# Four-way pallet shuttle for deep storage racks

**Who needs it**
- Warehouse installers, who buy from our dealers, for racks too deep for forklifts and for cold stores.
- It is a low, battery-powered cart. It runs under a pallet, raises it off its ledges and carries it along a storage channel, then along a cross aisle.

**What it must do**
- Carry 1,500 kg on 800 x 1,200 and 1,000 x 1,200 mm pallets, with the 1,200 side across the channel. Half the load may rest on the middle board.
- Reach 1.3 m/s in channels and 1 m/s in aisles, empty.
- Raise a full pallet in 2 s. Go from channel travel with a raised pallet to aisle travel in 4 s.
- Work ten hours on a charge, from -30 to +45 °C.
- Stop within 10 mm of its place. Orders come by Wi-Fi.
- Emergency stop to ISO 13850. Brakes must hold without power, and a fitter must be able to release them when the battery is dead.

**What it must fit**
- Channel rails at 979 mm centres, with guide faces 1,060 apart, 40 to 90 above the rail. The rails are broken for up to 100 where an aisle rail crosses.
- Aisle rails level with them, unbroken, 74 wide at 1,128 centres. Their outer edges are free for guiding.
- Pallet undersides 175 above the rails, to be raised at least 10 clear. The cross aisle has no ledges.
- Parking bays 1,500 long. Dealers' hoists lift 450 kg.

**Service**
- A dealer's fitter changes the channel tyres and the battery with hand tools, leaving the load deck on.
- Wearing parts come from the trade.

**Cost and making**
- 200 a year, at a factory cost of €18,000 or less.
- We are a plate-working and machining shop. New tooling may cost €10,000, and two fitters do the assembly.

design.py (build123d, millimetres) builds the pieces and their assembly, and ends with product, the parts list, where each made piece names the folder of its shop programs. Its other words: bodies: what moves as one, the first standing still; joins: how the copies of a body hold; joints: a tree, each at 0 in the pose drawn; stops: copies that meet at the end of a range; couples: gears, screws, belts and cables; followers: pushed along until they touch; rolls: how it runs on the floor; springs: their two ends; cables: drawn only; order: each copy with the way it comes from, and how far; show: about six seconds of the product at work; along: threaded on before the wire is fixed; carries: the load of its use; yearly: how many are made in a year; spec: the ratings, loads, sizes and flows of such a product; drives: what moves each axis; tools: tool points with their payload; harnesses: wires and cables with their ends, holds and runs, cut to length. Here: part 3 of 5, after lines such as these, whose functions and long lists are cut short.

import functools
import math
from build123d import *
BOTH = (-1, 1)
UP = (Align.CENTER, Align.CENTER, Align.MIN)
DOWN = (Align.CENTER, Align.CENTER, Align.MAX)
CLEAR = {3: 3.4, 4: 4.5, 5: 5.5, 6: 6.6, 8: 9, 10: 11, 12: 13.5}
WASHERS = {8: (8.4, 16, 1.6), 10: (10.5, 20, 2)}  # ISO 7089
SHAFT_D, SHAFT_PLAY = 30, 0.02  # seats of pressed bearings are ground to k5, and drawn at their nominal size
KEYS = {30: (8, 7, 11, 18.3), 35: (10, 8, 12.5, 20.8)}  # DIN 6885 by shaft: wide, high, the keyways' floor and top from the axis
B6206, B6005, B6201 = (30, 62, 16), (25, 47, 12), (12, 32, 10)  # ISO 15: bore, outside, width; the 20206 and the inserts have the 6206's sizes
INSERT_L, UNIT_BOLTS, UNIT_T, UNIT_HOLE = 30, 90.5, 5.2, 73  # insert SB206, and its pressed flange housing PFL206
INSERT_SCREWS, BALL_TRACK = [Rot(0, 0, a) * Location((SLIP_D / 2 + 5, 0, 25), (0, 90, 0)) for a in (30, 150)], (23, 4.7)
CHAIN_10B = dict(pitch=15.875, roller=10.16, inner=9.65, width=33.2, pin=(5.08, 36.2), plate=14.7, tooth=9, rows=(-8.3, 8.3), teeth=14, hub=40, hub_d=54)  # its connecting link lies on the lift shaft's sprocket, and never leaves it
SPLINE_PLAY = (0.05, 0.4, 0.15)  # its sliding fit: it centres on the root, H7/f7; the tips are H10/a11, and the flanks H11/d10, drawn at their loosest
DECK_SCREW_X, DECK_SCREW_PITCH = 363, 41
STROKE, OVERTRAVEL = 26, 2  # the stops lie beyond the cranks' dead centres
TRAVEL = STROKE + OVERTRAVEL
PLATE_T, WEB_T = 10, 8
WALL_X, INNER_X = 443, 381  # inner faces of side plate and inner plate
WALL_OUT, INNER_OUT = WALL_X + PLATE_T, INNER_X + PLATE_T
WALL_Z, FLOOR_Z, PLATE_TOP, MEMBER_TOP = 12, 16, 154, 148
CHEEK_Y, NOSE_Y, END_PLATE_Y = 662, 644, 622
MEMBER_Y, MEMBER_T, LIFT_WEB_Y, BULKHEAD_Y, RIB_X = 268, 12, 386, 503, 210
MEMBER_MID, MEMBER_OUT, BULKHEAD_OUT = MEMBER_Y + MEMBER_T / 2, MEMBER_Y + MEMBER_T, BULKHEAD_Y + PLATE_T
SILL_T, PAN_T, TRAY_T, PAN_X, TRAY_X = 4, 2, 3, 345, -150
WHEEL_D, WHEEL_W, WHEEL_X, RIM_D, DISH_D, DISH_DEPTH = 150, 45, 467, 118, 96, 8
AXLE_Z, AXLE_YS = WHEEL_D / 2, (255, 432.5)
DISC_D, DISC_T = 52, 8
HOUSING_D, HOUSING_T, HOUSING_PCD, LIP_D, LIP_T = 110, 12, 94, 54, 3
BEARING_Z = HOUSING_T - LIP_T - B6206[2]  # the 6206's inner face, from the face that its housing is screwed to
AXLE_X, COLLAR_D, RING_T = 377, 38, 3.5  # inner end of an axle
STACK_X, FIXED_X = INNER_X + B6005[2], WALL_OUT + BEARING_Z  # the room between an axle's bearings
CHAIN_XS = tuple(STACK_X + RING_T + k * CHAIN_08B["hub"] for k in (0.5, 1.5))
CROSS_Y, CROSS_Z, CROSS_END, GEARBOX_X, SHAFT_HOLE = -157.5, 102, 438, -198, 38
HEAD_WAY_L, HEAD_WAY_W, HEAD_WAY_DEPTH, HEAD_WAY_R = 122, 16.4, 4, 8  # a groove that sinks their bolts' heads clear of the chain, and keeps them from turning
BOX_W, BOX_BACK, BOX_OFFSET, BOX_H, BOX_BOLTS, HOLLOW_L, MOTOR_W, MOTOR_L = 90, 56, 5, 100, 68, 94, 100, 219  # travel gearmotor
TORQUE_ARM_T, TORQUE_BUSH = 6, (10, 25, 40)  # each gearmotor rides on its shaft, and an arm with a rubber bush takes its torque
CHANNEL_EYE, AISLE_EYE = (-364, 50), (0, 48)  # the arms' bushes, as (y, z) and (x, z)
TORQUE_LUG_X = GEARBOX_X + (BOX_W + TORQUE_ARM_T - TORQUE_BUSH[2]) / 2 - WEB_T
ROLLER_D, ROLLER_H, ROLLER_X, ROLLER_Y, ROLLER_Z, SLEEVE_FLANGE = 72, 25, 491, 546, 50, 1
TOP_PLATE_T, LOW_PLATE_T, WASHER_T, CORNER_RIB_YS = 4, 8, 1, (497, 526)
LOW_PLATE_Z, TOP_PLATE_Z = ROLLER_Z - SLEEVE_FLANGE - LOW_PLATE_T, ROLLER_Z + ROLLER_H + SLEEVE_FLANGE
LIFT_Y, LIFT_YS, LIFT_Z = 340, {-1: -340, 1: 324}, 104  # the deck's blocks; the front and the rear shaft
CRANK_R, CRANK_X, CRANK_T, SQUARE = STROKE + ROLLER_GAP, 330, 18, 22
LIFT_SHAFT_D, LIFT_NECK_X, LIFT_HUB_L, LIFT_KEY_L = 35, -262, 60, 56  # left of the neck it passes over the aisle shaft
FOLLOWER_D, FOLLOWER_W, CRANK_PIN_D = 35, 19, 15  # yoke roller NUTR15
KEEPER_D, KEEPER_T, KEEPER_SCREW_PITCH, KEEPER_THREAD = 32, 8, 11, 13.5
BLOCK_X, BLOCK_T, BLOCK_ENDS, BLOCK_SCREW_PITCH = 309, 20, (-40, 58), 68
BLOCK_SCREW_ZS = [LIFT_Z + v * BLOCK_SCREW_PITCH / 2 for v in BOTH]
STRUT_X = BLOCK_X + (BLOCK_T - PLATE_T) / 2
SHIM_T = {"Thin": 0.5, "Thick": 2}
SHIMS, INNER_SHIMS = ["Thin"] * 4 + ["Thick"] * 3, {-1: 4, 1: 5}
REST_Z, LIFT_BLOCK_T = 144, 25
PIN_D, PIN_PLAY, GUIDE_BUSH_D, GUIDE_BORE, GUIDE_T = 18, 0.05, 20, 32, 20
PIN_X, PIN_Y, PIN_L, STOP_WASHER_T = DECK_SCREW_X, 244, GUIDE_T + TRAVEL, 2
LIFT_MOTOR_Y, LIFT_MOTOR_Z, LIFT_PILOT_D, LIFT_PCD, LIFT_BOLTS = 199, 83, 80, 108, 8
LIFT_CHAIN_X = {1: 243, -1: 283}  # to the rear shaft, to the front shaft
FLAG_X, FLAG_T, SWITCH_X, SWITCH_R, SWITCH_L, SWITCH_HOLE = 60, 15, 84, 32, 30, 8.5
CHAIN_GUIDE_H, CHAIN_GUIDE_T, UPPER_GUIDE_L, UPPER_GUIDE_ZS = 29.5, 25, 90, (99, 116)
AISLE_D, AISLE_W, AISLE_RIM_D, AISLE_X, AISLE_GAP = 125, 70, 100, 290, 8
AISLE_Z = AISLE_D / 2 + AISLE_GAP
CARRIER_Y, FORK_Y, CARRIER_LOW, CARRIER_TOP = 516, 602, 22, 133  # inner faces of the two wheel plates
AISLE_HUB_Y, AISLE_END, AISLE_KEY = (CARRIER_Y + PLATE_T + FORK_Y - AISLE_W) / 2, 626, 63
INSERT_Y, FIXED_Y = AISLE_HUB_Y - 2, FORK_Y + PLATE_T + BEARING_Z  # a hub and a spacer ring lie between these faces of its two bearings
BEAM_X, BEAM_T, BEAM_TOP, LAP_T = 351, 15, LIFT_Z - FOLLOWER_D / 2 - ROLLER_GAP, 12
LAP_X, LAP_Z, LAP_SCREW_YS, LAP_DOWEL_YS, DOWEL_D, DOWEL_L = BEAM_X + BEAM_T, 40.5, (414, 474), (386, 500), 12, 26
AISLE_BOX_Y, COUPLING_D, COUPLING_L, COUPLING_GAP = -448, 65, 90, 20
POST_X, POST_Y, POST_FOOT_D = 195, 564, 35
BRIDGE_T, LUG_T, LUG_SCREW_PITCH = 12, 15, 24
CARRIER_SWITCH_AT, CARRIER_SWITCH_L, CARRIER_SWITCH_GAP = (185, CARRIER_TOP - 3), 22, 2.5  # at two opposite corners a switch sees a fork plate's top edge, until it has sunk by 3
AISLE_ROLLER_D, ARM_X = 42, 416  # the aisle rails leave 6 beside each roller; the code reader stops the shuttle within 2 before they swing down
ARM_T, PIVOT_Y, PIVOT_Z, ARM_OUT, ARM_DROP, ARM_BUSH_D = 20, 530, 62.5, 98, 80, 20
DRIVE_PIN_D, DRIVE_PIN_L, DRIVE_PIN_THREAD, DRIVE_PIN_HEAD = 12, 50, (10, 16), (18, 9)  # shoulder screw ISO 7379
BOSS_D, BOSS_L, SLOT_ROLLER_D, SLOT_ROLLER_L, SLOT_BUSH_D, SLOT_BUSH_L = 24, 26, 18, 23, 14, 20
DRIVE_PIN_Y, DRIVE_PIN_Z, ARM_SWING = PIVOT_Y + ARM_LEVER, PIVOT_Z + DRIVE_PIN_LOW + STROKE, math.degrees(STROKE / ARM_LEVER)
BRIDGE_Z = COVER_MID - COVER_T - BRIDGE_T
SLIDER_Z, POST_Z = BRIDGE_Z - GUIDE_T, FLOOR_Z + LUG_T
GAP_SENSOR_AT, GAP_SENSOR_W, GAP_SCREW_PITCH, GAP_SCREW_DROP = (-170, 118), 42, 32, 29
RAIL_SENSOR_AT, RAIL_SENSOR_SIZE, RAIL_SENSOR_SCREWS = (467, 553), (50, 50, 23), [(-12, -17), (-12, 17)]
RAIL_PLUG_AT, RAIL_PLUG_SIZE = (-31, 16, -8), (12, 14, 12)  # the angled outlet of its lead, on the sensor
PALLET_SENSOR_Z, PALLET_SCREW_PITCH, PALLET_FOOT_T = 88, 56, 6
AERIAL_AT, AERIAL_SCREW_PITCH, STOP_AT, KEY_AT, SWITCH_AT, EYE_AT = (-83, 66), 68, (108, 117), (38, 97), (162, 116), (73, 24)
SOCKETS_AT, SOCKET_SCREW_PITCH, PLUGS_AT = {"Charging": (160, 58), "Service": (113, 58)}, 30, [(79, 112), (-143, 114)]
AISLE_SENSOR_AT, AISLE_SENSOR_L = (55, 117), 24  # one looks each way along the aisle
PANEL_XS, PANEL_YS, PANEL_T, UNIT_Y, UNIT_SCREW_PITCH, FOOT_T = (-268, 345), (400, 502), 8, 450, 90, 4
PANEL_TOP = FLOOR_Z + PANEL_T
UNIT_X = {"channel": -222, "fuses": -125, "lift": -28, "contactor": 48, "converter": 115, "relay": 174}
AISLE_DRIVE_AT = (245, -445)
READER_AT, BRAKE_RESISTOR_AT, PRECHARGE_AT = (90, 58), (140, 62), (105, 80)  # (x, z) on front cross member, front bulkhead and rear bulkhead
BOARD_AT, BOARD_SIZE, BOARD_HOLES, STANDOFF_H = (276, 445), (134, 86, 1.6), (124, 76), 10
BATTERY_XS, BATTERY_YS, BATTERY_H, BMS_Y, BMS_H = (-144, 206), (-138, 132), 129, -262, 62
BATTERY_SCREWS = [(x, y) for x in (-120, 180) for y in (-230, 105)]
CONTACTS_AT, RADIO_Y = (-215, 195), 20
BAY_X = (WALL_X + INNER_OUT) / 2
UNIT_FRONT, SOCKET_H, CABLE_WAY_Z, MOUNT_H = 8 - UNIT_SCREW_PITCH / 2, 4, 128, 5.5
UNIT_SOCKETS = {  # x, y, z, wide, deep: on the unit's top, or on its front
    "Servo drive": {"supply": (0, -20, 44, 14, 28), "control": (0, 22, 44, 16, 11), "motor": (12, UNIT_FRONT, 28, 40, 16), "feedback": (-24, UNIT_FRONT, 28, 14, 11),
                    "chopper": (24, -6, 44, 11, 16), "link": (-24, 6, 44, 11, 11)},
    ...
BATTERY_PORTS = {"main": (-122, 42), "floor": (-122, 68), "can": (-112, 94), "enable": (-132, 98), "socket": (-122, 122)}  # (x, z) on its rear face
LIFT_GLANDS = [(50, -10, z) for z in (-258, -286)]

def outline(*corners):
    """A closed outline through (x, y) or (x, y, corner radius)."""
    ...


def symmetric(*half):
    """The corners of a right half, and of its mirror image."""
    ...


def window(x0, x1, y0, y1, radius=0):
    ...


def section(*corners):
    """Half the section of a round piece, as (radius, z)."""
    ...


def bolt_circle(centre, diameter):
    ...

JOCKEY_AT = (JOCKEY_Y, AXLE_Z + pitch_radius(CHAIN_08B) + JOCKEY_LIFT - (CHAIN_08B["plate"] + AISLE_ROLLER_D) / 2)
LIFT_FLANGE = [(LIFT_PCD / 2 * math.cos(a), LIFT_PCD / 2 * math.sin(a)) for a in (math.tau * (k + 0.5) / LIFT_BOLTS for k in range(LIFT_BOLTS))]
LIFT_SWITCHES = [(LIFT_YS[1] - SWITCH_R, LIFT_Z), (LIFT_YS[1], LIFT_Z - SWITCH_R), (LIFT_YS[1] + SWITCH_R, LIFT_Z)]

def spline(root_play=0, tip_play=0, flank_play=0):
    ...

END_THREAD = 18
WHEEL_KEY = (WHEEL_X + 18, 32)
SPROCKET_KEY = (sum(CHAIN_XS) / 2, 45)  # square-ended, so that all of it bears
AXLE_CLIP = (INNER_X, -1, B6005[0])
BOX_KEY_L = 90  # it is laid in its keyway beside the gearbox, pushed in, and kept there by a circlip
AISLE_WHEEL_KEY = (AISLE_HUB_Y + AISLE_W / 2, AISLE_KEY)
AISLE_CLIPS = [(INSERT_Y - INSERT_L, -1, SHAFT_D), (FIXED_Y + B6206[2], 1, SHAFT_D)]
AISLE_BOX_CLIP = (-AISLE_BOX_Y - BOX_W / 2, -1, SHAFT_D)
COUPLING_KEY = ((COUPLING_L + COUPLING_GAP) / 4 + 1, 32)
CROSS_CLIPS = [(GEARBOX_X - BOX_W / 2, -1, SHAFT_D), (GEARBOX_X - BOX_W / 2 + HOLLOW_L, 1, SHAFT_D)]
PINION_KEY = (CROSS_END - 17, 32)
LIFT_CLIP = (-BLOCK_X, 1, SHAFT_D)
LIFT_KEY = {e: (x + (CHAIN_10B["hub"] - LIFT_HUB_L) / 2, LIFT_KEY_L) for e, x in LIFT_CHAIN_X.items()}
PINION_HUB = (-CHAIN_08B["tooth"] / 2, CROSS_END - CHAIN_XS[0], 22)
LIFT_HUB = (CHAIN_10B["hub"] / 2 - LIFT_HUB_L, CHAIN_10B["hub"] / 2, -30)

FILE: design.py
def make_lift_gearmotor():
    """Flange face on z = 0, the planetary stages and the motor behind it; two leads leave toward +x."""
    with BuildPart() as case:
        Cylinder(130 / 2, 150, align=DOWN)
        chamfer(case.edges().filter_by(GeomType.CIRCLE), 2)
        Cylinder(LIFT_PILOT_D / 2 - 0.02, 4, align=UP)
        for start, length, width, corner in ((150, 15, 100, 14), (165, 80, 80, 16), (245, 55, 80, 8)):  # adapter, stator, brake and encoder
            with BuildSketch(Plane.XY.offset(-start)):
                RectangleRounded(width, width, corner)
            extrude(amount=-length)
        with BuildSketch(Plane.YZ.offset(40)):
            with Locations(*(gland[1:] for gland in LIFT_GLANDS)):
                RegularPolygon(11, 6)
        extrude(amount=10)
        with Locations((0, 0, 4)):
            Cylinder(OUTPUT_D / 2 + 0.2, 44, align=DOWN, mode=Mode.SUBTRACT)
        with Locations(*LIFT_FLANGE):
            Cylinder(10 / 2, 20, align=DOWN, mode=Mode.SUBTRACT)
    return case.part


OUTPUT_D, PINION_XS = 50, (LIFT_CHAIN_X[1] - CHAIN_10B["hub"] / 2, LIFT_CHAIN_X[-1] + CHAIN_10B["hub"] / 2)


def make_lift_output():
    """The two chains pull opposite ways on it."""
    with BuildPart() as output:
        revolve(Plane.XZ * window(0, OUTPUT_D / 2, RIB_X - 39.8, PINION_XS[0]), Axis.Z)
        extrude(Plane.XY.offset(PINION_XS[0]) * spline(*SPLINE_PLAY), amount=PINION_XS[1] - PINION_XS[0] - 0.5)
        with Locations((0, 0, PINION_XS[1])):
            Hole(8 / 2, END_THREAD)
    return output.part


def make_follower_hub():
    r, top = CRANK_PIN_D / 2, FOLLOWER_W
    with BuildPart() as hub:  # inner ring and side washers
        revolve(section((r, 0), (13, 0), (13, 2), (10, 2), (10, top - 2), (13, top - 2), (13, top), (r, top)), Axis.Z)
    return hub.part

def make_follower_roller():
    r, top = FOLLOWER_D / 2, FOLLOWER_W
    with BuildPart() as roller:
        revolve(section((13.1, 0.5), (r, 0.5, 0.6), (r, top - 0.5, 0.6), (13.1, top - 0.5), (13.1, top - 2.1), (10.03, top - 2.1), (10.03, 2.1), (13.1, 2.1)), Axis.Z)
    return roller.part


def make_battery():
    """Sixteen cells on heater foils in the tall part; their management unit, fuse and contactor in the low one."""
    with BuildPart() as pack:
        extrude(window(*BATTERY_XS, *BATTERY_YS, 6), amount=BATTERY_H)
        extrude(window(*BATTERY_XS, BMS_Y, 0, 6), amount=BMS_H)
        with BuildSketch(Plane.XY.offset(BATTERY_H)):  # stiffening beads in the lid
            with Locations((sum(BATTERY_XS) / 2, sum(BATTERY_YS) / 2)), GridLocations(70, 0, 4, 1):
                SlotOverall(210, 24, rotation=90)
        extrude(amount=-2, mode=Mode.SUBTRACT)
        with BuildSketch(Plane.XZ.offset(-BATTERY_YS[1])):  # sockets
            for port, (x, z) in BATTERY_PORTS.items():
                with Locations((x, z - FLOOR_Z)):
                    RectangleRounded(*{"main": (38, 20), "can": (14, 14), "enable": (14, 14)}.get(port, (26, 15)), 2)
        extrude(amount=-SOCKET_H)
        with Locations(*BATTERY_SCREWS):
            Cylinder(8 / 2, 16, align=UP, mode=Mode.SUBTRACT)
    return pack.part


def unit(name, width, height, fins=0):
    """An electrical unit on a foot with two screw holes, with its sockets."""
    with BuildPart() as case:
        with BuildSketch():
            RectangleRounded(width, UNIT_SCREW_PITCH + 12, 3)
            with GridLocations(0, UNIT_SCREW_PITCH, 1, 2):
                Circle(CLEAR[4] / 2, mode=Mode.SUBTRACT)
        extrude(amount=FOOT_T)
        Box(width, -2 * UNIT_FRONT, height, align=UP)
        chamfer(case.edges().group_by(Axis.Z)[-1], 1.5)
        if fins:
            with Locations((0, 0, height / 2)), GridLocations(width, 8, 2, fins):
                Box(4, 3, height - 14, mode=Mode.SUBTRACT)
        for x, y, z, wide, deep in UNIT_SOCKETS[name].values():
            with Locations(Location((x, y, z), (90 * (y == UNIT_FRONT), 0, 0))):
                Box(wide, deep, SOCKET_H, align=UP)
    return case.part


def make_servo_drive():
    return unit("Servo drive", 70, 44, fins=8)


def make_fuse_block():
    return unit("Fuse block", 100, 40)


def make_contactor():
    return unit("Contactor", 56, 42)


def make_converter():
    return unit("DC converter", 56, 34, fins=8)


def make_safety_relay():
    return unit("Safety relay", 40, 36)


def make_wifi_client():
    return unit("Wi-Fi client", 40, 26, fins=6)


def make_brake_resistor():
    return unit("Brake resistor", 40, 22, fins=8)


def make_precharge_resistor():
    return unit("Precharge resistor", 20, 14)


def make_code_reader():
    """Its lens looks along -x."""
    with BuildPart() as reader:
        add(unit("Code reader", 40, 36))
        with Locations(Location((-20, 0, 21), (0, -90, 0))):
            Cylinder(12, 6, align=UP)
    return reader.part


def make_contact_block():
    """Hangs through the floor pan; its foot lies on z = 0."""
    with BuildPart() as block:
        add(unit("Charging contact block", 80, 12))
        Box(70, 70, PAN_T + 1, align=DOWN)
        for pole in BOTH:
            add(make_contact_pad(pole), mode=Mode.SUBTRACT)
    return block.part


def make_tie_mount():
    """The cable runs along x."""
    with BuildPart() as mount:
        with BuildSketch():
            RectangleRounded(16, 16, 2)
        extrude(amount=2)
        Box(12, 6, MOUNT_H, align=UP)
        with Locations((0, 0, 2)):
            Box(6, 6, 2, align=UP, mode=Mode.SUBTRACT)
    return mount.part


def make_contact_pad(pole):
    with BuildPart() as pad:
        with Locations((18 * pole, 0, 0)):
            Box(24, 64, PAN_T + 4, align=DOWN)
        chamfer(pad.edges().group_by(Axis.Z)[0], 2)
    return pad.part


def make_standoff():
    with BuildPart() as standoff:
        with BuildSketch():
            RegularPolygon(5.5 / 2, 6, major_radius=False)
        extrude(amount=STANDOFF_H)
        Cylinder(3 / 2, 6, align=DOWN)
        with Locations((0, 0, STANDOFF_H)):
            Cylinder(3 / 2, 6, align=DOWN, mode=Mode.SUBTRACT)
    return standoff.part


def make_nut(d, flats, height):
    with BuildPart() as nut:
        with BuildSketch():
            RegularPolygon(flats / 2, 6, major_radius=False)
            Circle(d / 2, mode=Mode.SUBTRACT)
        extrude(amount=height)
    return nut.part


def make_proximity_switch(length):
    with BuildPart() as barrel:
        Cylinder(8 / 2, length, align=UP)
        chamfer(barrel.edges().filter_by(GeomType.CIRCLE), 0.4)
    return barrel.part


def make_pallet_sensor():
    """Stands on an axle hatch, +x up; its slanted window looks up through the cover's slit."""
    with BuildPart() as sensor:
        with BuildSketch():
            RectangleRounded(PALLET_SCREW_PITCH + 12, 18, 3)
            with GridLocations(PALLET_SCREW_PITCH, 0, 2, 1):
                Circle(CLEAR[4] / 2, mode=Mode.SUBTRACT)
        extrude(amount=PALLET_FOOT_T)
        extrude(Plane.XZ * outline((-22, 0), (22, 0), (22, 16, 2), (4, 34, 2), (-22, 34, 3)), amount=9, both=True)
        with Locations((-8, 0, 16)):  # its one M8 socket swivels, and is drawn on both sides
            Cylinder(4, 18 + 2 * SOCKET_H, rotation=(90, 0, 0))
    return sensor.part


def make_gap_sensor():
    """The cover's inner face is z = 0, +y up. Its face leans back, to look over the next shuttle's deck."""
    half = GAP_SENSOR_W / 2
    with BuildPart() as sensor:
        extrude(Plane.YZ * outline((-half, -20), (half, -20), (half, 3, 2), (-half, 8, 2)), amount=half, both=True)
        extrude(window(-half, half, -GAP_SCREW_DROP - 6, 0), amount=-10)
        with Locations(Location((half, 0, -11), (0, 90, 0))):  # M8 socket
            Cylinder(4, SOCKET_H, align=UP)
        with Locations(*((u * GAP_SCREW_PITCH / 2, -GAP_SCREW_DROP) for u in BOTH)):
            Hole(5 / 2)
    return sensor.part


def make_rail_sensor():
    """Hangs under z = 0; +x outward, the window toward +y."""
    with BuildPart() as sensor:
        Box(*RAIL_SENSOR_SIZE, align=DOWN)
        fillet(sensor.edges().filter_by(Axis.Z), 2)
        with Locations((-2, RAIL_SENSOR_SIZE[1] / 2, -RAIL_SENSOR_SIZE[2] / 2)):
            Box(36, 3, 18, mode=Mode.SUBTRACT)
        with BuildSketch(Plane.XY.offset(-RAIL_SENSOR_SIZE[2])):  # range knob
            with Locations((20, -20)):
                Circle(3.5)
        extrude(amount=-6)
        with Locations(*RAIL_SENSOR_SCREWS):
            Hole(CLEAR[4] / 2)
    return sensor.part


def make_rail_sensor_outlet():
    with BuildPart() as outlet:
        with Locations(RAIL_PLUG_AT):
            Box(*RAIL_PLUG_SIZE)
        fillet(outlet.edges().filter_by(Axis.X), 2)
    return outlet.part


def make_rail_sensor_window():
    with BuildPart() as pane:
        with Locations((-2, RAIL_SENSOR_SIZE[1] / 2 - 0.75, -RAIL_SENSOR_SIZE[2] / 2)):
            Box(36, 1.5, 18)
    return pane.part


# Fittings of the left side: the wall's outer face is z = 0, +x up
def make_aerial():
    with BuildPart() as aerial:
        with BuildSketch():
            RectangleRounded(84, 82, 30)
            with GridLocations(0, AERIAL_SCREW_PITCH, 1, 2):
                Circle(CLEAR[4] / 2, mode=Mode.SUBTRACT)
        extrude(amount=5)
        fillet(aerial.faces().sort_by(Axis.Z)[-1].outer_wire().edges(), 2)
        revolve(section((0, -12), (6, -12), (6, 0), (28, 0), (28, 47, 27), (0, 47)), Axis.Z)
    return aerial.part


def make_stop_button_body():
    with BuildPart() as body:
        revolve(section((0, -30), (11, -30), (11, 0), (14.5, 0), (14.5, 8, 1.5), (6.05, 8), (6.05, -10), (0, -10)), Axis.Z)
    return body.part


def make_stop_button_head():
    with BuildPart() as head:
        revolve(section((0, -6), (6, -6), (6, 12), (13, 12), (16, 17), (16, 29, 2), (0, 30)), Axis.Z)
    return head.part


def make_key_switch():
    with BuildPart() as switch:
        revolve(section((0, -26), (8, -26), (8, 0), (10, 0), (10, 3, 1), (0, 3)), Axis.Z)
        extrude(Plane.XZ * outline((-4, 3), (4, 3), (4, 5), (13, 5, 2), (13, 19, 3), (-13, 19, 3), (-13, 5, 2), (-4, 5)), amount=2, both=True)  # its key
    return switch.part


def make_main_switch():
    with BuildPart() as switch:
        with BuildSketch():
            RectangleRounded(32, 32, 4)
        extrude(amount=26)
        chamfer(switch.edges().group_by(Axis.Z)[-1], 1)
        Cylinder(13, 29, align=UP)
        extrude(Plane.XZ * window(-13, 13, 26, 41, 3), amount=3, both=True)  # grip
        with Locations((-6, 0, 35)):  # for a padlock
            Cylinder(3, 6, rotation=(90, 0, 0), mode=Mode.SUBTRACT)
        Cylinder(8, 28, align=DOWN)
    return switch.part


def make_aisle_sensor():
    with BuildPart() as sensor:
        revolve(section((0, -AISLE_SENSOR_L), (9, -AISLE_SENSOR_L), (9, 0), (12, 0), (12, 4, 1.5), (0, 4)), Axis.Z)
    return sensor.part


def make_plug(hole):
    r = hole / 2 - 0.1
    with BuildPart() as plug:  # its slit skirt snaps behind the wall
        revolve(section((0, 0), (r - 1.2, 0), (r - 1.2, -PLATE_T - 3), (r - 0.4, -PLATE_T - 3), (r + 0.7, -PLATE_T - 0.2), (r, -PLATE_T - 0.2), (r, 0), (r + 4, 0), (r + 4, 3, 2), (0, 4)), Axis.Z)
        with Locations((0, 0, -1)), PolarLocations(0, 2, angular_range=180):
            Box(2 * hole, 2, 2 * PLATE_T, align=DOWN, mode=Mode.SUBTRACT)
    return plug.part


def make_socket_housing(contacts, contact_d):
    with BuildPart() as housing:
        extrude(outline(*symmetric((13, -14, 2), (20, -5, 3), (20, 5, 3), (13, 14, 2))), amount=4)
        with BuildSketch():
            RectangleRounded(23, 23, 3)
        extrude(amount=33)
        Cylinder(10, 14, align=DOWN)
        with Locations((0, 0, 16)):  # trunnions of the lever
            Cylinder(2.5, 31, rotation=(90, 0, 0))
        with Locations((0, 0, 33)), PolarLocations(5, contacts):
            Hole(contact_d / 2, 12)
        with GridLocations(SOCKET_SCREW_PITCH, 0, 2, 1):
            Hole(CLEAR[3] / 2)
    return housing.part


def make_socket_cover():
    with BuildPart() as cover:
        with Locations((0, 0, 33)):
            Box(24, 24, 9, align=UP)
        fillet(cover.edges().filter_by(Axis.Z), 3)
        with Locations((-4, 0, 42)):  # boss for the cord
            Cylinder(3, 2, align=UP)
        with Locations((-4, 0, 36)):  # pins for the lever
            Cylinder(2.5, 31, rotation=(90, 0, 0))
    return cover.part


def make_socket_lever():
    with BuildPart() as lever:
        with BuildSketch(Plane.XZ):
            add(outline((-5, 11, 4), (5, 11, 4), (8, 28, 4), (11.5, 31), (11.5, 43.5), (4, 43.5), (4, 42), (-9, 42, 1), (-9, 38.5), (-1.5, 38.5, 2), (-1.5, 30, 3)))
            with Locations((0, 16)):
                Circle(2.5, mode=Mode.SUBTRACT)
        extrude(amount=14.5, both=True)
        Box(30, 26, 2 * 42, mode=Mode.SUBTRACT)
    return lever.part


def make_tow_eye():
    with BuildPart() as eye:
        revolve(section((0, -PLATE_T), (4.2, -PLATE_T), (5, 0.8 - PLATE_T), (5, 0), (10, 0), (10, 2.7), (2.2, 6), (0, 6)), Axis.Z)
        with Locations(Location((0, 0, 18), (0, 90, 0))):
            Torus(14, 3.9)
    return eye.part


# ======== Where each copy lies, what it moves with, how it is joined, and when it goes in
PLACES, BODIES, JOINS, JOINTS, ORDER, HOLD = {}, {"chassis": []}, [], [], [], {}
X, Y, Z = Vector(1, 0, 0), Vector(0, 1, 0), Vector(0, 0, 1)
SIDE, END = {-1: "left", 1: "right"}, {-1: "front", 1: "rear"}
CORNERS = [(s, e) for e in BOTH for s in BOTH]
SCREWS = {
    "Countersunk screw M8x20, thread lock": ("ISO10642", 8, 20), "Housing screw, thread lock": ("ISO10642", 6, 20),
    "Hex screw M10x30, thread lock": ("ISO4017", 10, 30), "Torque arm screw, thread lock": ("ISO4017", 10, 60), "Jockey screw, thread lock": ("ISO7380", 8, 50),
    "Countersunk screw M10x25, thread lock": ("ISO10642", 10, 25), "Countersunk screw M12x25, thread lock": ("ISO10642", 12, 25),
    "Button screw M8x20, thread lock": ("ISO7380", 8, 20), "Button screw M8x16, thread lock": ("ISO7380", 8, 16), "Aisle roller screw, thread lock": ("ISO7380", 8, 40),
    "Channel roller screw, thread lock": ("ISO4762", 8, 40), "Set screw, thread lock": ("ISO4026", 8, 10), "Deck screw, thread lock": ("low head", 8, 16), "Cap screw, thread lock": ("low head", 8, 12),
    "Button screw M5x10, nylon patch": ("ISO7380", 5, 10), "Button screw M5x12, nylon patch": ("ISO7380", 5, 12), "Button screw M5x16, nylon patch": ("ISO7380", 5, 16),
    "Insert set screw, thread lock": ("ISO4026", 6, 5), "Button screw M5x25, nylon patch": ("ISO7380", 5, 25), "Cover screw, thread lock": ("ISO4762", 6, 12), "Screw M4x10, nylon patch": ("ISO4762", 4, 10),
    "Rail sensor screw, nylon patch": ("ISO7380", 4, 30), "Socket screw, nylon patch": ("ISO7380", 3, 10), "Board screw, nylon patch": ("ISO4762", 3, 6), "Keeper screw, thread lock": ("ISO4762", 6, 20)}


def frame(origin, z=Z, x=None):
    """A place whose z points along z; its x points up, unless another way is given."""
    return Plane(origin, x_dir=x if x is not None else X if abs(z.Z) > 0.99 else Z, z_dir=z).location


def across(s, x0, t, front=1):
    """For a plate drawn as (y, z), lying between x0 and x0 + t on side s; its z points along front * X."""
    return frame((s * (x0 + t / 2) - front * t / 2, 0, 0), X * front, Y * front)


def along(e, y0, t, right=1):
    """For a plate drawn as (x, z), lying between y0 and y0 + t at end e; its x points along right * X."""
    return frame((0, e * (y0 + t / 2) + right * t / 2, 0), Y * -right, X * right)


def level(s, e, z0, t, at=(0, 0)):
    """For a level plate drawn for the right rear corner; it is turned over for the other hand."""
    return frame((s * at[0], e * at[1], z0 + t * (s != e)), Z * (s * e), X * s)


def copy(piece, where, body="chassis"):
    PLACES.setdefault(piece, []).append(where)
    name = f"{piece}-{len(PLACES[piece])}"
    BODIES.setdefault(body, []).append(name)
    return name


def put(steps, names, *moves):
    """A step of the order; the moves lead from the place outward."""
    step = {"put": [names] if isinstance(names, str) else list(names)}
    if len(moves) == 1:
        step.update({"from": list(moves[0].normalized()), "travel": moves[0].length})
    elif moves:
        step["path"] = [list(m) for m in moves]
    steps.append(step)
    return names


def fit(steps, piece, where, body="chassis", *moves):
    return put(steps, copy(piece, where, body), *moves)


def group(steps, name, inner, *moves):
    steps.append({"group": name, "steps": inner})
    put(steps, "@" + name, *moves)


def out(where, length=1):
    return where.z_axis.direction * length


def screws(steps, piece, places, body="chassis", beyond=3):
    places = list(places)
    return put(steps, [copy(piece, p, body) for p in places], out(places[0], SCREWS[piece][2] + beyond))


def join(kind, piece, *others):
    JOINS.extend([piece, other, kind] for other in others)
    return piece


def weld(steps, piece, where, move, *others, body="chassis"):
    return join("weld", fit(steps, piece, where, body, move), *others)  # MAG fillets, before any coat; their beads are not drawn


def hinge(body, where, axis, on="chassis", name=None, **more):
    JOINTS.append({"name": name or body, "type": "hinge", "on": on, "moves": body, "at": list(where.position), "axis": list(axis), **more})


def bearing(steps, number, where, inner_body, outer_body, *moves):
    return put(steps, [copy(f"Bearing {number} inner ring", where, inner_body), copy(f"Bearing {number} outer ring", where, outer_body)], *moves)


def key(steps, axis, middle, length, body, *moves, d=SHAFT_D):
    where = axis * frame((KEYS[d][2], 0, middle), X)
    return fit(steps, f"Parallel key {length}", where, body, *moves, out(where, 12))


def circlip(steps, axis, face, side, size, body, travel=6):
    return fit(steps, f"Circlip {size}", axis * frame((0, 0, face), Z * side), body, out(axis, side * travel))


def housed_bearing(steps, where, inner_body, body):
    """A 6206 is pressed against its housing's lip and locked there; its inner ring is returned."""
    housing = fit(steps, "Bearing housing", where, body)
    inner, outer = bearing(steps, 6206, where * Pos(0, 0, BEARING_Z), inner_body, body, out(where, -30))
    join("press", outer, housing)
    circlip(steps, where, BEARING_Z, -1, B6206[1], body, 10)
    return inner


def housing_screws(steps, housing, body="chassis"):
    screws(steps, "Housing screw, thread lock", (housing * Pos(*p, HOUSING_T) for p in bolt_circle((0, 0), HOUSING_PCD)), body)


def set_screw(steps, hub, along_hub, tip, body):
    """Its tip bears on a key or shaft, this far from the axis."""
    screws(steps, "Set screw, thread lock", [hub * frame((tip + 10, 0, along_hub), X)], body)


def lock_insert(steps, where, body):
    for screw in INSERT_SCREWS:
        screws(steps, "Insert set screw, thread lock", [where * screw], body)


def guide_bush(steps, where, host, body):
    mount = join("press", fit(steps, "Guide mount", where, body, HIGH), host)
    return join("press", fit(steps, "Guide bush", where, body, HIGH), mount)  # wrapped bushes are drawn as their bores close them


def travel_unit(steps, name, where, arm_at, bush_at, output_body, body):
    """A travel gearmotor with its torque arm."""
    drive = put(steps, [copy(f"{name} gearmotor", where, body), copy(f"{name} gearmotor output", frame(arm_at.position - out(arm_at, BOX_W), out(arm_at)), output_body)])
    lever = fit(steps, f"{name} torque arm", arm_at, body, out(arm_at, 20))
    screws(steps, "Countersunk screw M8x20, thread lock", (arm_at * Pos(u * BOX_BOLTS / 2, v * BOX_BOLTS / 2, TORQUE_ARM_T) for u, v in CORNERS), body)
    join("press", fit(steps, "Torque bush", bush_at, body, out(arm_at, 45)), lever)
    return drive


def wheel(steps, kind, where, body, *moves):
    inner = []
    hub = fit(inner, f"{kind} wheel hub", where, body)
    tread = join("overmould", fit(inner, f"{kind} tyre", where, body, out(where, 60)), hub)
    group(steps, f"wheel with {tread}", inner, *moves)
    return tread


def roller(steps, piece, foot, body, on, *moves):
    """A guide roller with its bearings and sleeves; foot is the outer face of the first sleeve."""
    inner = []
    rim = fit(inner, piece, foot * Pos(0, 0, SLEEVE_FLANGE), body)
    for end in (foot, foot * frame((0, 0, ROLLER_H + 2 * SLEEVE_FLANGE), -Z)):
        bench = []  # each sleeve stands on the anvil and takes its bearing, which then goes into the roller by its outer ring
        sleeve = fit(bench, "Roller sleeve", end, on)
        rings = bearing(bench, 6201, end * Pos(0, 0, SLEEVE_FLANGE), on, body, out(end, 20))
        join("press", sleeve, rings[0])
        group(inner, f"bearing on {sleeve}", bench, out(end, -20))
        join("press", rings[1], rim)
    group(steps, body, inner, *moves)
    hinge(body, foot, out(foot), on)
    return rim


def screwed_unit(steps, piece, where):
    fit(steps, piece, where, "chassis", HIGH)
    screws(steps, "Screw M4x10, nylon patch", (where * Pos(0, v * UNIT_SCREW_PITCH / 2, FOOT_T) for v in BOTH))


def tie_mounts(steps, row, host, normal, way, bundle, spots):
    """Saddles bonded to a face; their holds are named "row 1", "row 2" and so on."""
    for spot in spots:
        aside = way * math.copysign(40, -way.dot(Vector(spot))) if "window" in row else normal * 3
        mount = join("glue", fit(steps, "Tie mount", frame(spot, normal, way), "chassis", aside, HIGH), host)
        number = 1 + sum(name.rsplit(" ", 1)[0] == row for name in HOLD)
        HOLD[f"{row} {number}"] = {"tie": mount, "at": list(Vector(spot) + normal * (MOUNT_H + bundle / 2)), "along": list(way)}


# ---- 1. The welded chassis
HIGH, LOW = Z * 200, Z * -200
INNER, MEMBER, BULKHEAD, END_PLATE, GUIDE, BRIDGE, WALL, WEB, ROLLER_PLATE = {}, {}, {}, {}, {}, {}, {}, {}, {}
INNER[-1], steps = fit(ORDER, "Left inner plate", across(-1, INNER_X, PLATE_T)), []
rib = fit(steps, "Motor rib", across(1, RIB_X, PLATE_T))
MEMBER[-1] = weld(steps, "Front cross member", along(-1, MEMBER_Y, MEMBER_T), Y * -30, rib)
strut = weld(steps, "Lift strut", across(1, STRUT_X, PLATE_T), Y * 30, MEMBER[-1])
MEMBER[1] = weld(steps, "Rear cross member", along(1, MEMBER_Y, MEMBER_T), Y * 30, rib, strut)
weld(steps, "Torque lug", across(1, TORQUE_LUG_X, WEB_T), Y * -30, MEMBER[-1])
weld(steps, "Switch bracket", across(1, SWITCH_X, WEB_T), Y * 30, MEMBER[1])
group(ORDER, "middle frame", steps, X * 30, HIGH)
for e in BOTH:
    BULKHEAD[e] = fit(ORDER, f"{END[e].title()} bulkhead", along(e, BULKHEAD_Y, PLATE_T), "chassis", X * 30, HIGH)
    END_PLATE[e] = fit(ORDER, "End plate", along(e, END_PLATE_Y, WEB_T), "chassis", X * 30, HIGH)
INNER[1] = fit(ORDER, "Right inner plate", across(1, INNER_X, PLATE_T), "chassis", X * 50)
for s in BOTH:
    join("weld", INNER[s], *MEMBER.values(), *BULKHEAD.values(), *END_PLATE.values())  # a bulkhead's fillets have legs of 8 inboard, and of 4 outboard and below, where a lap plate passes
for s, e in CORNERS:
    join("weld", fit(ORDER, "Lift web", along(e, LIFT_WEB_Y, WEB_T, s), "chassis", X * (-15 * s), HIGH), INNER[s])
    GUIDE[s, e] = join("weld", fit(ORDER, "Pin guide", level(s, e, REST_Z - GUIDE_T, GUIDE_T), "chassis", X * (-15 * s), HIGH), INNER[s], MEMBER[e])
    BRIDGE[s, e] = weld(ORDER, "Post bridge", level(s, e, BRIDGE_Z, BRIDGE_T), HIGH, BULKHEAD[e], END_PLATE[e])
for s in BOTH:
    ties = [weld(ORDER, "Side web", Pos(s * BAY_X, 0, 0) * along(e, BULKHEAD_Y, PLATE_T, s), X * (70 * s), INNER[s]) for e in BOTH]
    WEB[s, -1], WEB[s, 1] = ties
    ties += [weld(ORDER, "Cap plate", level(s, e, PLATE_TOP - PLATE_T, PLATE_T), HIGH, INNER[s]) for e in BOTH]
    ties += [weld(ORDER, "Sill", Pos(s * BAY_X, 0, FLOOR_Z), LOW, INNER[s])]
    WALL[s] = weld(ORDER, f"{SIDE[s].title()} side plate", across(s, WALL_X, PLATE_T), X * (50 * s), *ties)
    for height, z, t in (("Lower", LOW_PLATE_Z, LOW_PLATE_T), ("Upper", TOP_PLATE_Z, TOP_PLATE_T)):
        weld(ORDER, f"{height} middle roller plate", level(s, s, z, t, (ROLLER_X, 0)), X * (90 * s), WALL[s])
        for e in BOTH:
            ROLLER_PLATE[height, s, e] = weld(ORDER, f"{height} corner roller plate", level(s, e, z, t, (ROLLER_X, ROLLER_Y)), X * (90 * s), WALL[s])
    for e in BOTH:
        weld(ORDER, "Corner rib", across(s, WALL_OUT, PLATE_T, e), X * (90 * s), WALL[s], ROLLER_PLATE["Upper", s, e])

# ---- 2. Lift: gearmotor, two crank shafts, chains, and the deck's four blocks
LIFT_MOTOR = (LIFT_MOTOR_Y, LIFT_MOTOR_Z)
axis = frame((0, *LIFT_MOTOR), X)
steps = []  # the pinions go on at the bench, and pass the motor rib's pilot bore
LIFT_DRIVE = put(steps, [copy("Lift gearmotor", frame((RIB_X, *LIFT_MOTOR), X, Y)), copy("Lift gearmotor output", axis, "lift output")])
LIFT_PINION = {e: fit(steps, "Lift pinion", axis * Pos(0, 0, x), "lift output", X * 100) for e, x in LIFT_CHAIN_X.items()}
fit(steps, "Hub disc", axis * Pos(0, 0, PINION_XS[1]), "lift output", X * 30)
screws(steps, "Countersunk screw M8x20, thread lock", [axis * Pos(0, 0, PINION_XS[1] + DISC_T)], "lift output")
group(ORDER, "lift gearmotor", steps, X * -105, HIGH)
for y, z in LIFT_FLANGE:
    fit(ORDER, "Countersunk screw M10x25, thread lock", frame((RIB_X + PLATE_T, LIFT_MOTOR_Y + y, LIFT_MOTOR_Z + z), X), "chassis", X * 30, Y * (math.copysign(LIFT_PCD / 2, y) - y), HIGH)
hinge("lift output", axis * Pos(0, 0, RIB_X), X, name="lift", range=[-90, 90])
fit(ORDER, "Upper chain guide", frame((LIFT_CHAIN_X[-1] - CHAIN_GUIDE_T / 2, -MEMBER_Y, 0), X, Y), "chassis", HIGH)
screws(ORDER, "Button screw M5x25, nylon patch", (frame((LIFT_CHAIN_X[-1], -MEMBER_OUT, z), -Y) for z in UPPER_GUIDE_ZS))
screwed_unit(ORDER, "Code reader", frame((READER_AT[0], -MEMBER_OUT, READER_AT[1]), -Y))  # reads a code at each crossing
for y, z in LIFT_SWITCHES:
    switch_steps = []
    fit(switch_steps, "Lift position switch", frame((FLAG_X + FLAG_T + 1.5, y, z), X))
    fit(switch_steps, "Switch nut", frame((SWITCH_X + WEB_T, y, z), X), "chassis", X * 20)
    group(ORDER, f"lift switch at {y}", switch_steps, X * 20, HIGH)
    fit(ORDER, "Switch nut", frame((SWITCH_X, y, z), -X), "chassis", X * -12)
COUPLES, FOLLOWER, LIFT_BLOCK, DECK_STOP = [], {}, {}, {}
for e, y in LIFT_YS.items():
    body, axis, shaft_steps = f"{END[e]} lift shaft", frame((0, y, LIFT_Z), X), []
    spindle = fit(shaft_steps, body.capitalize(), axis, body)
    if e > 0:
        fit(shaft_steps, "Switch flag", frame((FLAG_X, y, LIFT_Z), X, -Z), body, X * 320)
        set_screw(shaft_steps, axis, FLAG_X + FLAG_T / 2, (LIFT_SHAFT_D - SHAFT_PLAY) / 2, body)
    for turn in (0, 180):
        key(shaft_steps, axis * Rot(0, 0, turn), *LIFT_KEY[e], body, d=LIFT_SHAFT_D)
    sprocket = fit(shaft_steps, "Lift sprocket", axis * Pos(0, 0, LIFT_CHAIN_X[e]), body, X * 160)
    set_screw(shaft_steps, axis, LIFT_CHAIN_X[e] + LIFT_HUB[2], sum(KEYS[LIFT_SHAFT_D][1:3]), body)
    circlip(shaft_steps, axis, *LIFT_CLIP, body, -50)
    for s in BOTH:
        seat, bench = frame((s * BLOCK_X, y, LIFT_Z), X * s, Y), []
        block = fit(bench, "Lift bearing block", seat)  # it lies on the anvil and takes its bearing; a tube through its lip then presses the inner ring onto the shaft
        rings = bearing(bench, 20206, seat, body, "chassis", X * (-30 * s))  # self-aligning, as the shaft bends by a third of a degree
        join("press", rings[1], block)
        group(shaft_steps, f"{END[e]} {SIDE[s]} lift bearing", bench, X * (50 * s))
        join("press", rings[0], spindle)
        web = frame((s * CRANK_X, y, LIFT_Z), X * s, Y)  # all four cranks point to the rear
        pin, name, crank_steps = web * Pos(CRANK_R, 0, CRANK_T), f"{END[e]} {SIDE[s]} crank", []
        crank = fit(crank_steps, "Crank", web, body)
        join("press", fit(crank_steps, "Crank pin", pin, body, X * (-45 * s)), crank)
        FOLLOWER[s, e] = put(crank_steps, [copy("Cam follower hub", pin, body), copy("Cam follower roller", pin, name + " roller")], X * (25 * s))[1]
        fit(crank_steps, "Crank pin circlip", pin * Pos(0, 0, FOLLOWER_W), body, X * (6 * s))
        group(shaft_steps, name, crank_steps, X * (30 * s))
        fit(shaft_steps, "Crank keeper", web * Pos(0, 0, CRANK_T), body, X * (30 * s))
        screws(shaft_steps, "Keeper screw, thread lock", (web * Pos(0, v * KEEPER_SCREW_PITCH / 2, CRANK_T + KEEPER_T) for v in BOTH), body)  # class 12.9, 15 N m
        screws(shaft_steps, "Set screw, thread lock", [web * frame((-SQUARE / 2 + 0.02 - 10, 0, CRANK_T / 2), -X)], body)
        hinge(name + " roller", pin, X, body)
    group(ORDER, body, shaft_steps, HIGH)
    hinge(body, axis, X)
    for face, t, way, pack in ((MEMBER_OUT, MEMBER_T, e, SHIMS[:INNER_SHIMS[e]]), (LIFT_WEB_Y, WEB_T, -e, SHIMS[INNER_SHIMS[e]:])):
        seats = [frame((s * (BLOCK_X + BLOCK_T / 2), e * face, LIFT_Z), Y * way) for s in BOTH]
        for k, kind in enumerate(pack):
            put(ORDER, [copy(f"{kind} shim", seat * Pos(0, 0, sum(SHIM_T[under] for under in pack[:k]))) for seat in seats], HIGH)
        for z, away in zip(BLOCK_SCREW_ZS, (LOW, HIGH)):
            put(ORDER, [copy("Hex screw M10x30, thread lock", seat * frame((z - LIFT_Z, 0, -t), -Z)) for seat in seats], Y * (-33 * way), away)
    chain = copy(f"{END[e].title()} lift chain", frame((LIFT_CHAIN_X[e], 0, 0), X, Y))
    ORDER.append({"put": [chain], "in_place": "opened"})
    COUPLES.append({"follows": body, "drive": "lift", "between": [sprocket, LIFT_PINION[e]], "belt": chain})
for s, e in CORNERS:
    foot, steps = frame((s * PIN_X, e * PIN_Y, REST_Z - PIN_L), -Z), []
    bush = guide_bush(ORDER, Pos(s * PIN_X, e * PIN_Y, REST_Z - GUIDE_T), GUIDE[s, e], "chassis")
    LIFT_BLOCK[s, e] = fit(steps, "Lift block", Pos(0, e * LIFT_Y, 0) * across(s, DECK_SCREW_X - LIFT_BLOCK_T / 2, LIFT_BLOCK_T, e), "deck")
    join("press", fit(steps, "Guide pin", Pos(s * PIN_X, e * PIN_Y, REST_Z), "deck", Z * 80), LIFT_BLOCK[s, e])
    group(ORDER, f"{END[e]} {SIDE[s]} lift block", steps, HIGH)
    DECK_STOP[s, e] = [fit(ORDER, "Stop washer", foot, "deck", LOW), bush]
    screws(ORDER, "Button screw M8x16, thread lock", [foot * Pos(0, 0, STOP_WASHER_T)], "deck")

# ---- 3. Channel drive: gearmotor, cross shaft, eight axles that are built on the bench, and chains
axis, body, steps = frame((0, CROSS_Y, CROSS_Z), X), "cross shaft", []
eye = frame((TORQUE_LUG_X + WEB_T, *CHANNEL_EYE), X)
CHANNEL_DRIVE = travel_unit(steps, "Channel", frame((GEARBOX_X, CROSS_Y, CROSS_Z), -X, Y), frame((GEARBOX_X + BOX_W / 2, CROSS_Y, CROSS_Z), X, Y), eye, body, "chassis")
group(ORDER, "channel gearmotor", steps, X * 12 + Z * 7, Y * 128, HIGH)
screws(ORDER, "Torque arm screw, thread lock", [eye * Pos(0, 0, TORQUE_BUSH[2])])
fit(ORDER, "Washer M10", frame((TORQUE_LUG_X, *CHANNEL_EYE), -X), "chassis", X * -15)
fit(ORDER, "Nut M10", frame((TORQUE_LUG_X - WASHERS[10][2], *CHANNEL_EYE), -X), "chassis", X * -15)
seats = {s: frame((s * (INNER_X - (UNIT_T + B6206[2]) / 2), CROSS_Y, CROSS_Z), X * s, Y * s) for s in BOTH}
for s, seat in seats.items():
    put(ORDER, [copy("Flange bearing inner ring", seat, body), copy("Flange bearing housing", seat)], X * (-25 * s), HIGH)
    bolts = [frame((s * (INNER_OUT - HEAD_WAY_DEPTH), CROSS_Y + u * UNIT_BOLTS / 2, CROSS_Z), X * s, Y) for u in BOTH]
    put(ORDER, [copy("Hex screw M10x30, thread lock", bolt) for bolt in bolts], X * (37 * s), HIGH)
    ears = [bolt * frame((0, 0, HEAD_WAY_DEPTH - PLATE_T - UNIT_T), -Z, Y) for bolt in bolts]
    put(ORDER, [copy("Washer M10", ear) for ear in ears], X * (-24 * s))
    put(ORDER, [copy("Nut M10", ear * Pos(0, 0, WASHERS[10][2])) for ear in ears], X * (-20 * s))
CHANNEL_WHEELS, shaft_ends, steps = [], {s: frame((0, CROSS_Y, CROSS_Z), X * s) for s in BOTH}, []
CROSS_PINION = {s: fit(ORDER if s > 0 else steps, "Travel pinion", shaft_ends[s] * Pos(0, 0, CHAIN_XS[0]), body, HIGH) for s in BOTH}
spindle = fit(ORDER, "Cross shaft", axis, body, X * 950)  # it slides through all that it carries
key(steps, shaft_ends[-1], *PINION_KEY, body, X * -60)
group(ORDER, "left pinion", steps, HIGH)
ORDER[-1]["aside"] = {spindle: [PINION_KEY[1] + 3, 0, 0]}
key(ORDER, shaft_ends[1], *PINION_KEY, body, X * 60)

for s in BOTH:
    set_screw(ORDER, shaft_ends[s], CHAIN_XS[0] + PINION_HUB[2], sum(KEYS[SHAFT_D][1:3]), body)
    lock_insert(ORDER, seats[s], body)
key(ORDER, axis, CROSS_CLIPS[1][0] - BOX_KEY_L / 2, BOX_KEY_L, body, X * (BOX_KEY_L + 4))
for clip in CROSS_CLIPS:
    circlip(ORDER, axis * Rot(0, 0, 180), *clip, body)
hinge(body, axis * Pos(0, 0, GEARBOX_X), -X, name="channel travel")
for s, e in CORNERS:
    sprockets = []
    for place, y in zip(("inner", "outer"), AXLE_YS):
        body, axis, steps, inboard = f"{END[e]} {SIDE[s]} {place} wheel", frame((0, e * y, AXLE_Z), X * s), [], X * (-100 * s)
        fixed = housed_bearing(steps, axis * Pos(0, 0, WALL_OUT), body, "chassis")
        spindle = fit(steps, "Channel axle", axis, body, X * (100 * s))
        if e < 0:  # the front pairs are driven
            fit(steps, "Spacer ring", axis * Pos(0, 0, FIXED_X - RING_T), body, inboard)
            key(steps, axis, *SPROCKET_KEY, body)
            sprockets += [fit(steps, "Travel sprocket", axis * Pos(0, 0, x), body, inboard) for x in CHAIN_XS[place == "outer":][::-1]]
            if place == "outer":
                fit(steps, "Keyed spacer", axis * Pos(0, 0, STACK_X + RING_T), body, inboard)
            fit(steps, "Spacer ring", axis * Pos(0, 0, STACK_X), body, inboard)
        else:
            fit(steps, "Idler spacer", axis * Pos(0, 0, STACK_X), body, inboard)
        join("press", spindle, fixed, bearing(steps, 6005, axis * Pos(0, 0, INNER_X), body, "chassis", inboard)[0])
        circlip(steps, axis, *AXLE_CLIP, body)
        group(ORDER, body + " axle", steps, X * (150 * s))
        housing_screws(ORDER, axis * Pos(0, 0, WALL_OUT))
        key(ORDER, axis, *WHEEL_KEY, body)
        hinge(body, axis * Pos(0, 0, FIXED_X), -X)
        CHANNEL_WHEELS.append([body, axis])
    if e < 0:
        inner_wheel, outer_wheel = (name for name, _ in CHANNEL_WHEELS[-2:])
        for piece, x, follows, drive, between in (("Drive chain", CHAIN_XS[0], inner_wheel, "channel travel", [sprockets[1], CROSS_PINION[s]]),
                                                  ("Pair chain", CHAIN_XS[1], outer_wheel, inner_wheel, [sprockets[2], sprockets[0]])):
            chain = copy(piece, frame((s * x, 0, 0), X, Y))
            ORDER.append({"put": [chain], "in_place": "opened"})
            COUPLES.append({"follows": follows, "drive": drive, "between": between, "belt": chain})
        foot = frame((s * WALL_X, *JOCKEY_AT), X * -s)
        roller(ORDER, "Jockey roller", foot, f"{SIDE[s]} jockey roller", "chassis", out(foot, 22), HIGH)
        fit(ORDER, "Washer M8", frame((s * WALL_OUT, *JOCKEY_AT), X * s), "chassis", X * (60 * s))
        screws(ORDER, "Jockey screw, thread lock", [frame((s * (WALL_OUT + WASHERS[8][2]), *JOCKEY_AT), X * s)])
        fit(ORDER, "Nut M8", foot * Pos(0, 0, ROLLER_H + 2 * SLEEVE_FLANGE), "chassis", out(foot, 14), HIGH)


# ---- 4. Fittings of the left side, then the wheels in front of them
def on_wall(at, proud=0):
    return frame((-WALL_OUT - proud, *at), -X)


UNIT = {name: Pos(x, UNIT_Y, PANEL_TOP) for name, x in UNIT_X.items()}
UNIT.update(aisle=Pos(*AISLE_DRIVE_AT, FLOOR_Z) * Rot(0, 0, -90), radio=Pos(-BAY_X, RADIO_Y, FLOOR_Z + SILL_T), contacts=Pos(*CONTACTS_AT, FLOOR_Z))
screwed_unit(ORDER, "Wi-Fi client", UNIT["radio"])
STOP_BUTTON = put(ORDER, [copy("Emergency stop button body", on_wall(STOP_AT)), copy("Emergency stop button head", on_wall(STOP_AT), "stop button")], X * -100)
fit(ORDER, "Stop button nut", frame((-WALL_X, *STOP_AT), X), "chassis", X * 24, HIGH)
for piece, at in (("Key switch", KEY_AT), ("Main switch", SWITCH_AT)):
    fit(ORDER, piece, on_wall(at), "chassis", X * -100)
    fit(ORDER, "Panel nut", frame((-WALL_X, *at), X), "chassis", X * 24, HIGH)
for at in PLUGS_AT:
    join("snap", fit(ORDER, "Blanking plug", on_wall(at), "chassis", X * -100), WALL[-1])
join("snap", fit(ORDER, "Shaft hole plug", frame((WALL_OUT, CROSS_Y, CROSS_Z), X), "chassis", X * 100), WALL[1])
for s in BOTH:
    fit(ORDER, "Aisle sensor", frame((s * WALL_OUT, *AISLE_SENSOR_AT), X * s), "chassis", X * (100 * s))
    fit(ORDER, "Sensor nut", frame((s * WALL_X, *AISLE_SENSOR_AT), X * -s), "chassis", X * (-24 * s), HIGH)
fit(ORDER, "Wi-Fi aerial", on_wall(AERIAL_AT), "chassis", X * -100)
screws(ORDER, "Screw M4x10, nylon patch", (on_wall(AERIAL_AT, 5) * Pos(0, u * AERIAL_SCREW_PITCH / 2) for u in BOTH))
for name, at in SOCKETS_AT.items():
    put(ORDER, [copy(f"{name} socket {part}", on_wall(at)) for part in ("housing", "cover", "lever")], X * -100)
    screws(ORDER, "Socket screw, nylon patch", (on_wall(at, 4) * Pos(v * SOCKET_SCREW_PITCH / 2, 0) for v in BOTH), beyond=80)
fit(ORDER, "Tow eye", on_wall(EYE_AT), "chassis", X * -100)
for entry in CHANNEL_WHEELS:
    body, axis = entry
    entry[1] = wheel(ORDER, "Channel", axis * Pos(0, 0, WHEEL_X), body, out(axis, 80))
    disc = axis * Pos(0, 0, WHEEL_X + WHEEL_W - DISH_DEPTH)
    fit(ORDER, "Hub disc", disc, body, out(axis, 40))
    screws(ORDER, "Countersunk screw M8x20, thread lock", [disc * Pos(0, 0, DISC_T)], body)

# ---- 5. Two end carriers, joined by a jaw coupling and two beams
AISLE_BOX = frame((-AISLE_X, AISLE_BOX_Y, AISLE_Z), -Y, X)
carrier_steps, SPRINGS, SLIDER, LAP, SLOT_ROLLER, POST, PIVOT = [], [], {}, {}, {}, {}, {}
for e in BOTH:
    steps = []
    plate = fit(steps, "Carrier plate", along(e, CARRIER_Y, PLATE_T), "carrier")
    for s in BOTH:
        SLIDER[s, e] = weld(steps, "Carrier slider", Pos(s * POST_X, e * POST_Y, SLIDER_Z), HIGH, plate, body="carrier")
        lap = LAP[s, e] = weld(steps, f"{SIDE[s * e].title()} lap plate", across(s, LAP_X, LAP_T, s), X * (30 * s), plate, body="carrier")
        weld(steps, f"{SIDE[-s * e].title()} fork plate", along(e, FORK_Y, PLATE_T, -e), Y * (30 * e), lap, SLIDER[s, e], body="carrier")
        weld(steps, "Drive pin boss", frame((s * (LAP_X + LAP_T), e * DRIVE_PIN_Y, DRIVE_PIN_Z), X * s), X * (30 * s), lap, body="carrier")
    for s in BOTH:
        guide_bush(steps, Pos(s * POST_X, e * POST_Y, SLIDER_Z), SLIDER[s, e], "carrier")
        body, axis, axle_steps = "aisle shaft" if s < 0 else f"{END[e]} aisle idler wheel", frame((s * AISLE_X, 0, AISLE_Z), Y * e), []
        wheel(steps, "Aisle", axis * Pos(0, 0, AISLE_HUB_Y), body, HIGH)
        fixed = housed_bearing(axle_steps, axis * Pos(0, 0, FORK_Y + PLATE_T), body, "carrier")
        spindle = join("press", fit(axle_steps, "Aisle half shaft" if s < 0 else "Aisle axle", axis, body, Y * (-40 * e)), fixed)
        circlip(axle_steps, axis, *AISLE_CLIPS[1], body)
        fit(axle_steps, "Spacer ring", axis * Pos(0, 0, FIXED_Y - RING_T), body, Y * (-620 * e))
        key(axle_steps, axis, *AISLE_WHEEL_KEY, body)
        group(steps, f"{END[e]} {SIDE[s]} aisle axle", axle_steps, Y * (650 * e))
        housing_screws(steps, axis * Pos(0, 0, FORK_Y + PLATE_T), "carrier")
        seat = axis * frame((0, 0, INSERT_Y), -Z, Y)
        bearing(steps, "insert", seat, body, "carrier", Y * (-540 * e))
        if s > 0 or e > 0:  # at the gearmotor, the circlip on its open side holds the insert too
            circlip(steps, axis, *AISLE_CLIPS[0], body, 500)
        lock_insert(steps, seat, body)
        if s < 0 and e < 0:
            eye, unit_steps = frame((AISLE_EYE[0], -CARRIER_Y, AISLE_EYE[1]), Y), []
            AISLE_DRIVE = travel_unit(unit_steps, "Aisle", AISLE_BOX, AISLE_BOX * Pos(0, 0, BOX_W / 2), eye, body, "carrier")
            group(steps, "aisle gearmotor", unit_steps, Y * 540)
            screws(steps, "Torque arm screw, thread lock", [eye * Pos(0, 0, TORQUE_BUSH[2])], "carrier")
            fit(steps, "Nut M10", eye * frame((0, 0, -PLATE_T), -Z), "carrier", Y * -15)
            key(steps, axis, -AISLE_BOX_Y, BOX_KEY_L, body, Y * (BOX_KEY_L + 2))
            circlip(steps, axis * Rot(0, 0, 180), *AISLE_BOX_CLIP, body, 410)
        if s < 0:
            key(steps, axis, *COUPLING_KEY, body)
        if s < 0 and e < 0:
            fit(steps, "Jaw coupling", axis * Pos(0, 0, -COUPLING_L / 2), body, Y * 60)
        pin, body, roller_steps = frame((s * (LAP_X + LAP_T), e * DRIVE_PIN_Y, DRIVE_PIN_Z), X * s), f"{END[e]} {SIDE[s]} slot roller", []
        middle = pin * Pos(0, 0, (BOSS_L + DRIVE_PIN_L) / 2)
        SLOT_ROLLER[s, e] = fit(roller_steps, "Slot roller", middle * Pos(0, 0, -SLOT_ROLLER_L / 2), body)
        join("press", fit(roller_steps, "Slot roller bush", middle * Pos(0, 0, -SLOT_BUSH_L / 2), body, out(pin, 30)), SLOT_ROLLER[s, e])
        fit(roller_steps, "Arm drive pin", pin, "carrier", out(pin, 70))
        group(steps, body, roller_steps, out(pin, 50))
        hinge(body, middle, X, "carrier")
    group(carrier_steps, f"{END[e]} carrier", steps, *([Y * 80] if e > 0 else []))
for e in BOTH:
    set_screw(carrier_steps, frame((-AISLE_X, 0, AISLE_Z), Y * e), COUPLING_KEY[0], sum(KEYS[SHAFT_D][1:3]), "aisle shaft")
BEAM = {}
for s in BOTH:
    BEAM[s] = fit(carrier_steps, "Carrier beam", across(s, BEAM_X, BEAM_T, s), "carrier", HIGH)
    screws(carrier_steps, "Countersunk screw M12x25, thread lock", (frame((s * (LAP_X + LAP_T), e * y, LAP_Z), X * s) for e in BOTH for y in LAP_SCREW_YS), "carrier")
    for e in BOTH:  # the dowels' holes are reamed through both pieces once the frame is screwed up square
        for y in LAP_DOWEL_YS:
            join("press", fit(carrier_steps, "Lap dowel", frame((s * (BEAM_X + 0.5), e * y, LAP_Z), X * s), "carrier", X * (50 * s)), BEAM[s], LAP[s, e])
for s, e in CORNERS:
    body, steps = f"{END[e]} {SIDE[s]} roller arm", []
    PIVOT[s, e] = frame((s * ARM_X, e * PIVOT_Y, PIVOT_Z), X * e, Y * e) * Rot(0, 0, ARM_SWING)
    arm = fit(steps, "Roller arm", PIVOT[s, e] * Pos(0, 0, -ARM_T / 2), body)
    join("press", fit(steps, "Arm bush", frame((s * (INNER_OUT + 0.25), e * PIVOT_Y, PIVOT_Z), X * s), body, X * (50 * s)), arm)
    group(carrier_steps, body, steps, X * (50 * s))
    hinge(body, PIVOT[s, e], X * -e, range=[0, ARM_SWING * TRAVEL / STROKE])
    COUPLES.append({"follows": body, "drive": "wheel change", "ratio": ARM_SWING / STROKE, "between": [arm, SLOT_ROLLER[s, e]]})
for e in BOTH:  # front right and rear left
    axis, steps = frame((-e * CARRIER_SWITCH_AT[0], 0, CARRIER_SWITCH_AT[1]), Y * e, X), []
    fit(steps, "Carrier switch", axis * Pos(0, 0, FORK_Y + PLATE_T + CARRIER_SWITCH_GAP))
    fit(steps, "Switch nut", axis * Pos(0, 0, END_PLATE_Y + WEB_T), "chassis", out(axis, 20))
    group(ORDER, f"{END[e]} carrier switch", steps, out(axis, 60))
    fit(ORDER, "Switch nut", axis * frame((0, 0, END_PLATE_Y), -Z), "chassis", out(axis, -12))
group(ORDER, "carrier frame", carrier_steps, LOW)
hinge("aisle shaft", AISLE_BOX, Y, "carrier", "aisle travel")
for e in BOTH:
    hinge(f"{END[e]} aisle idler wheel", Pos(AISLE_X, e * AISLE_HUB_Y, AISLE_Z), Y, "carrier")
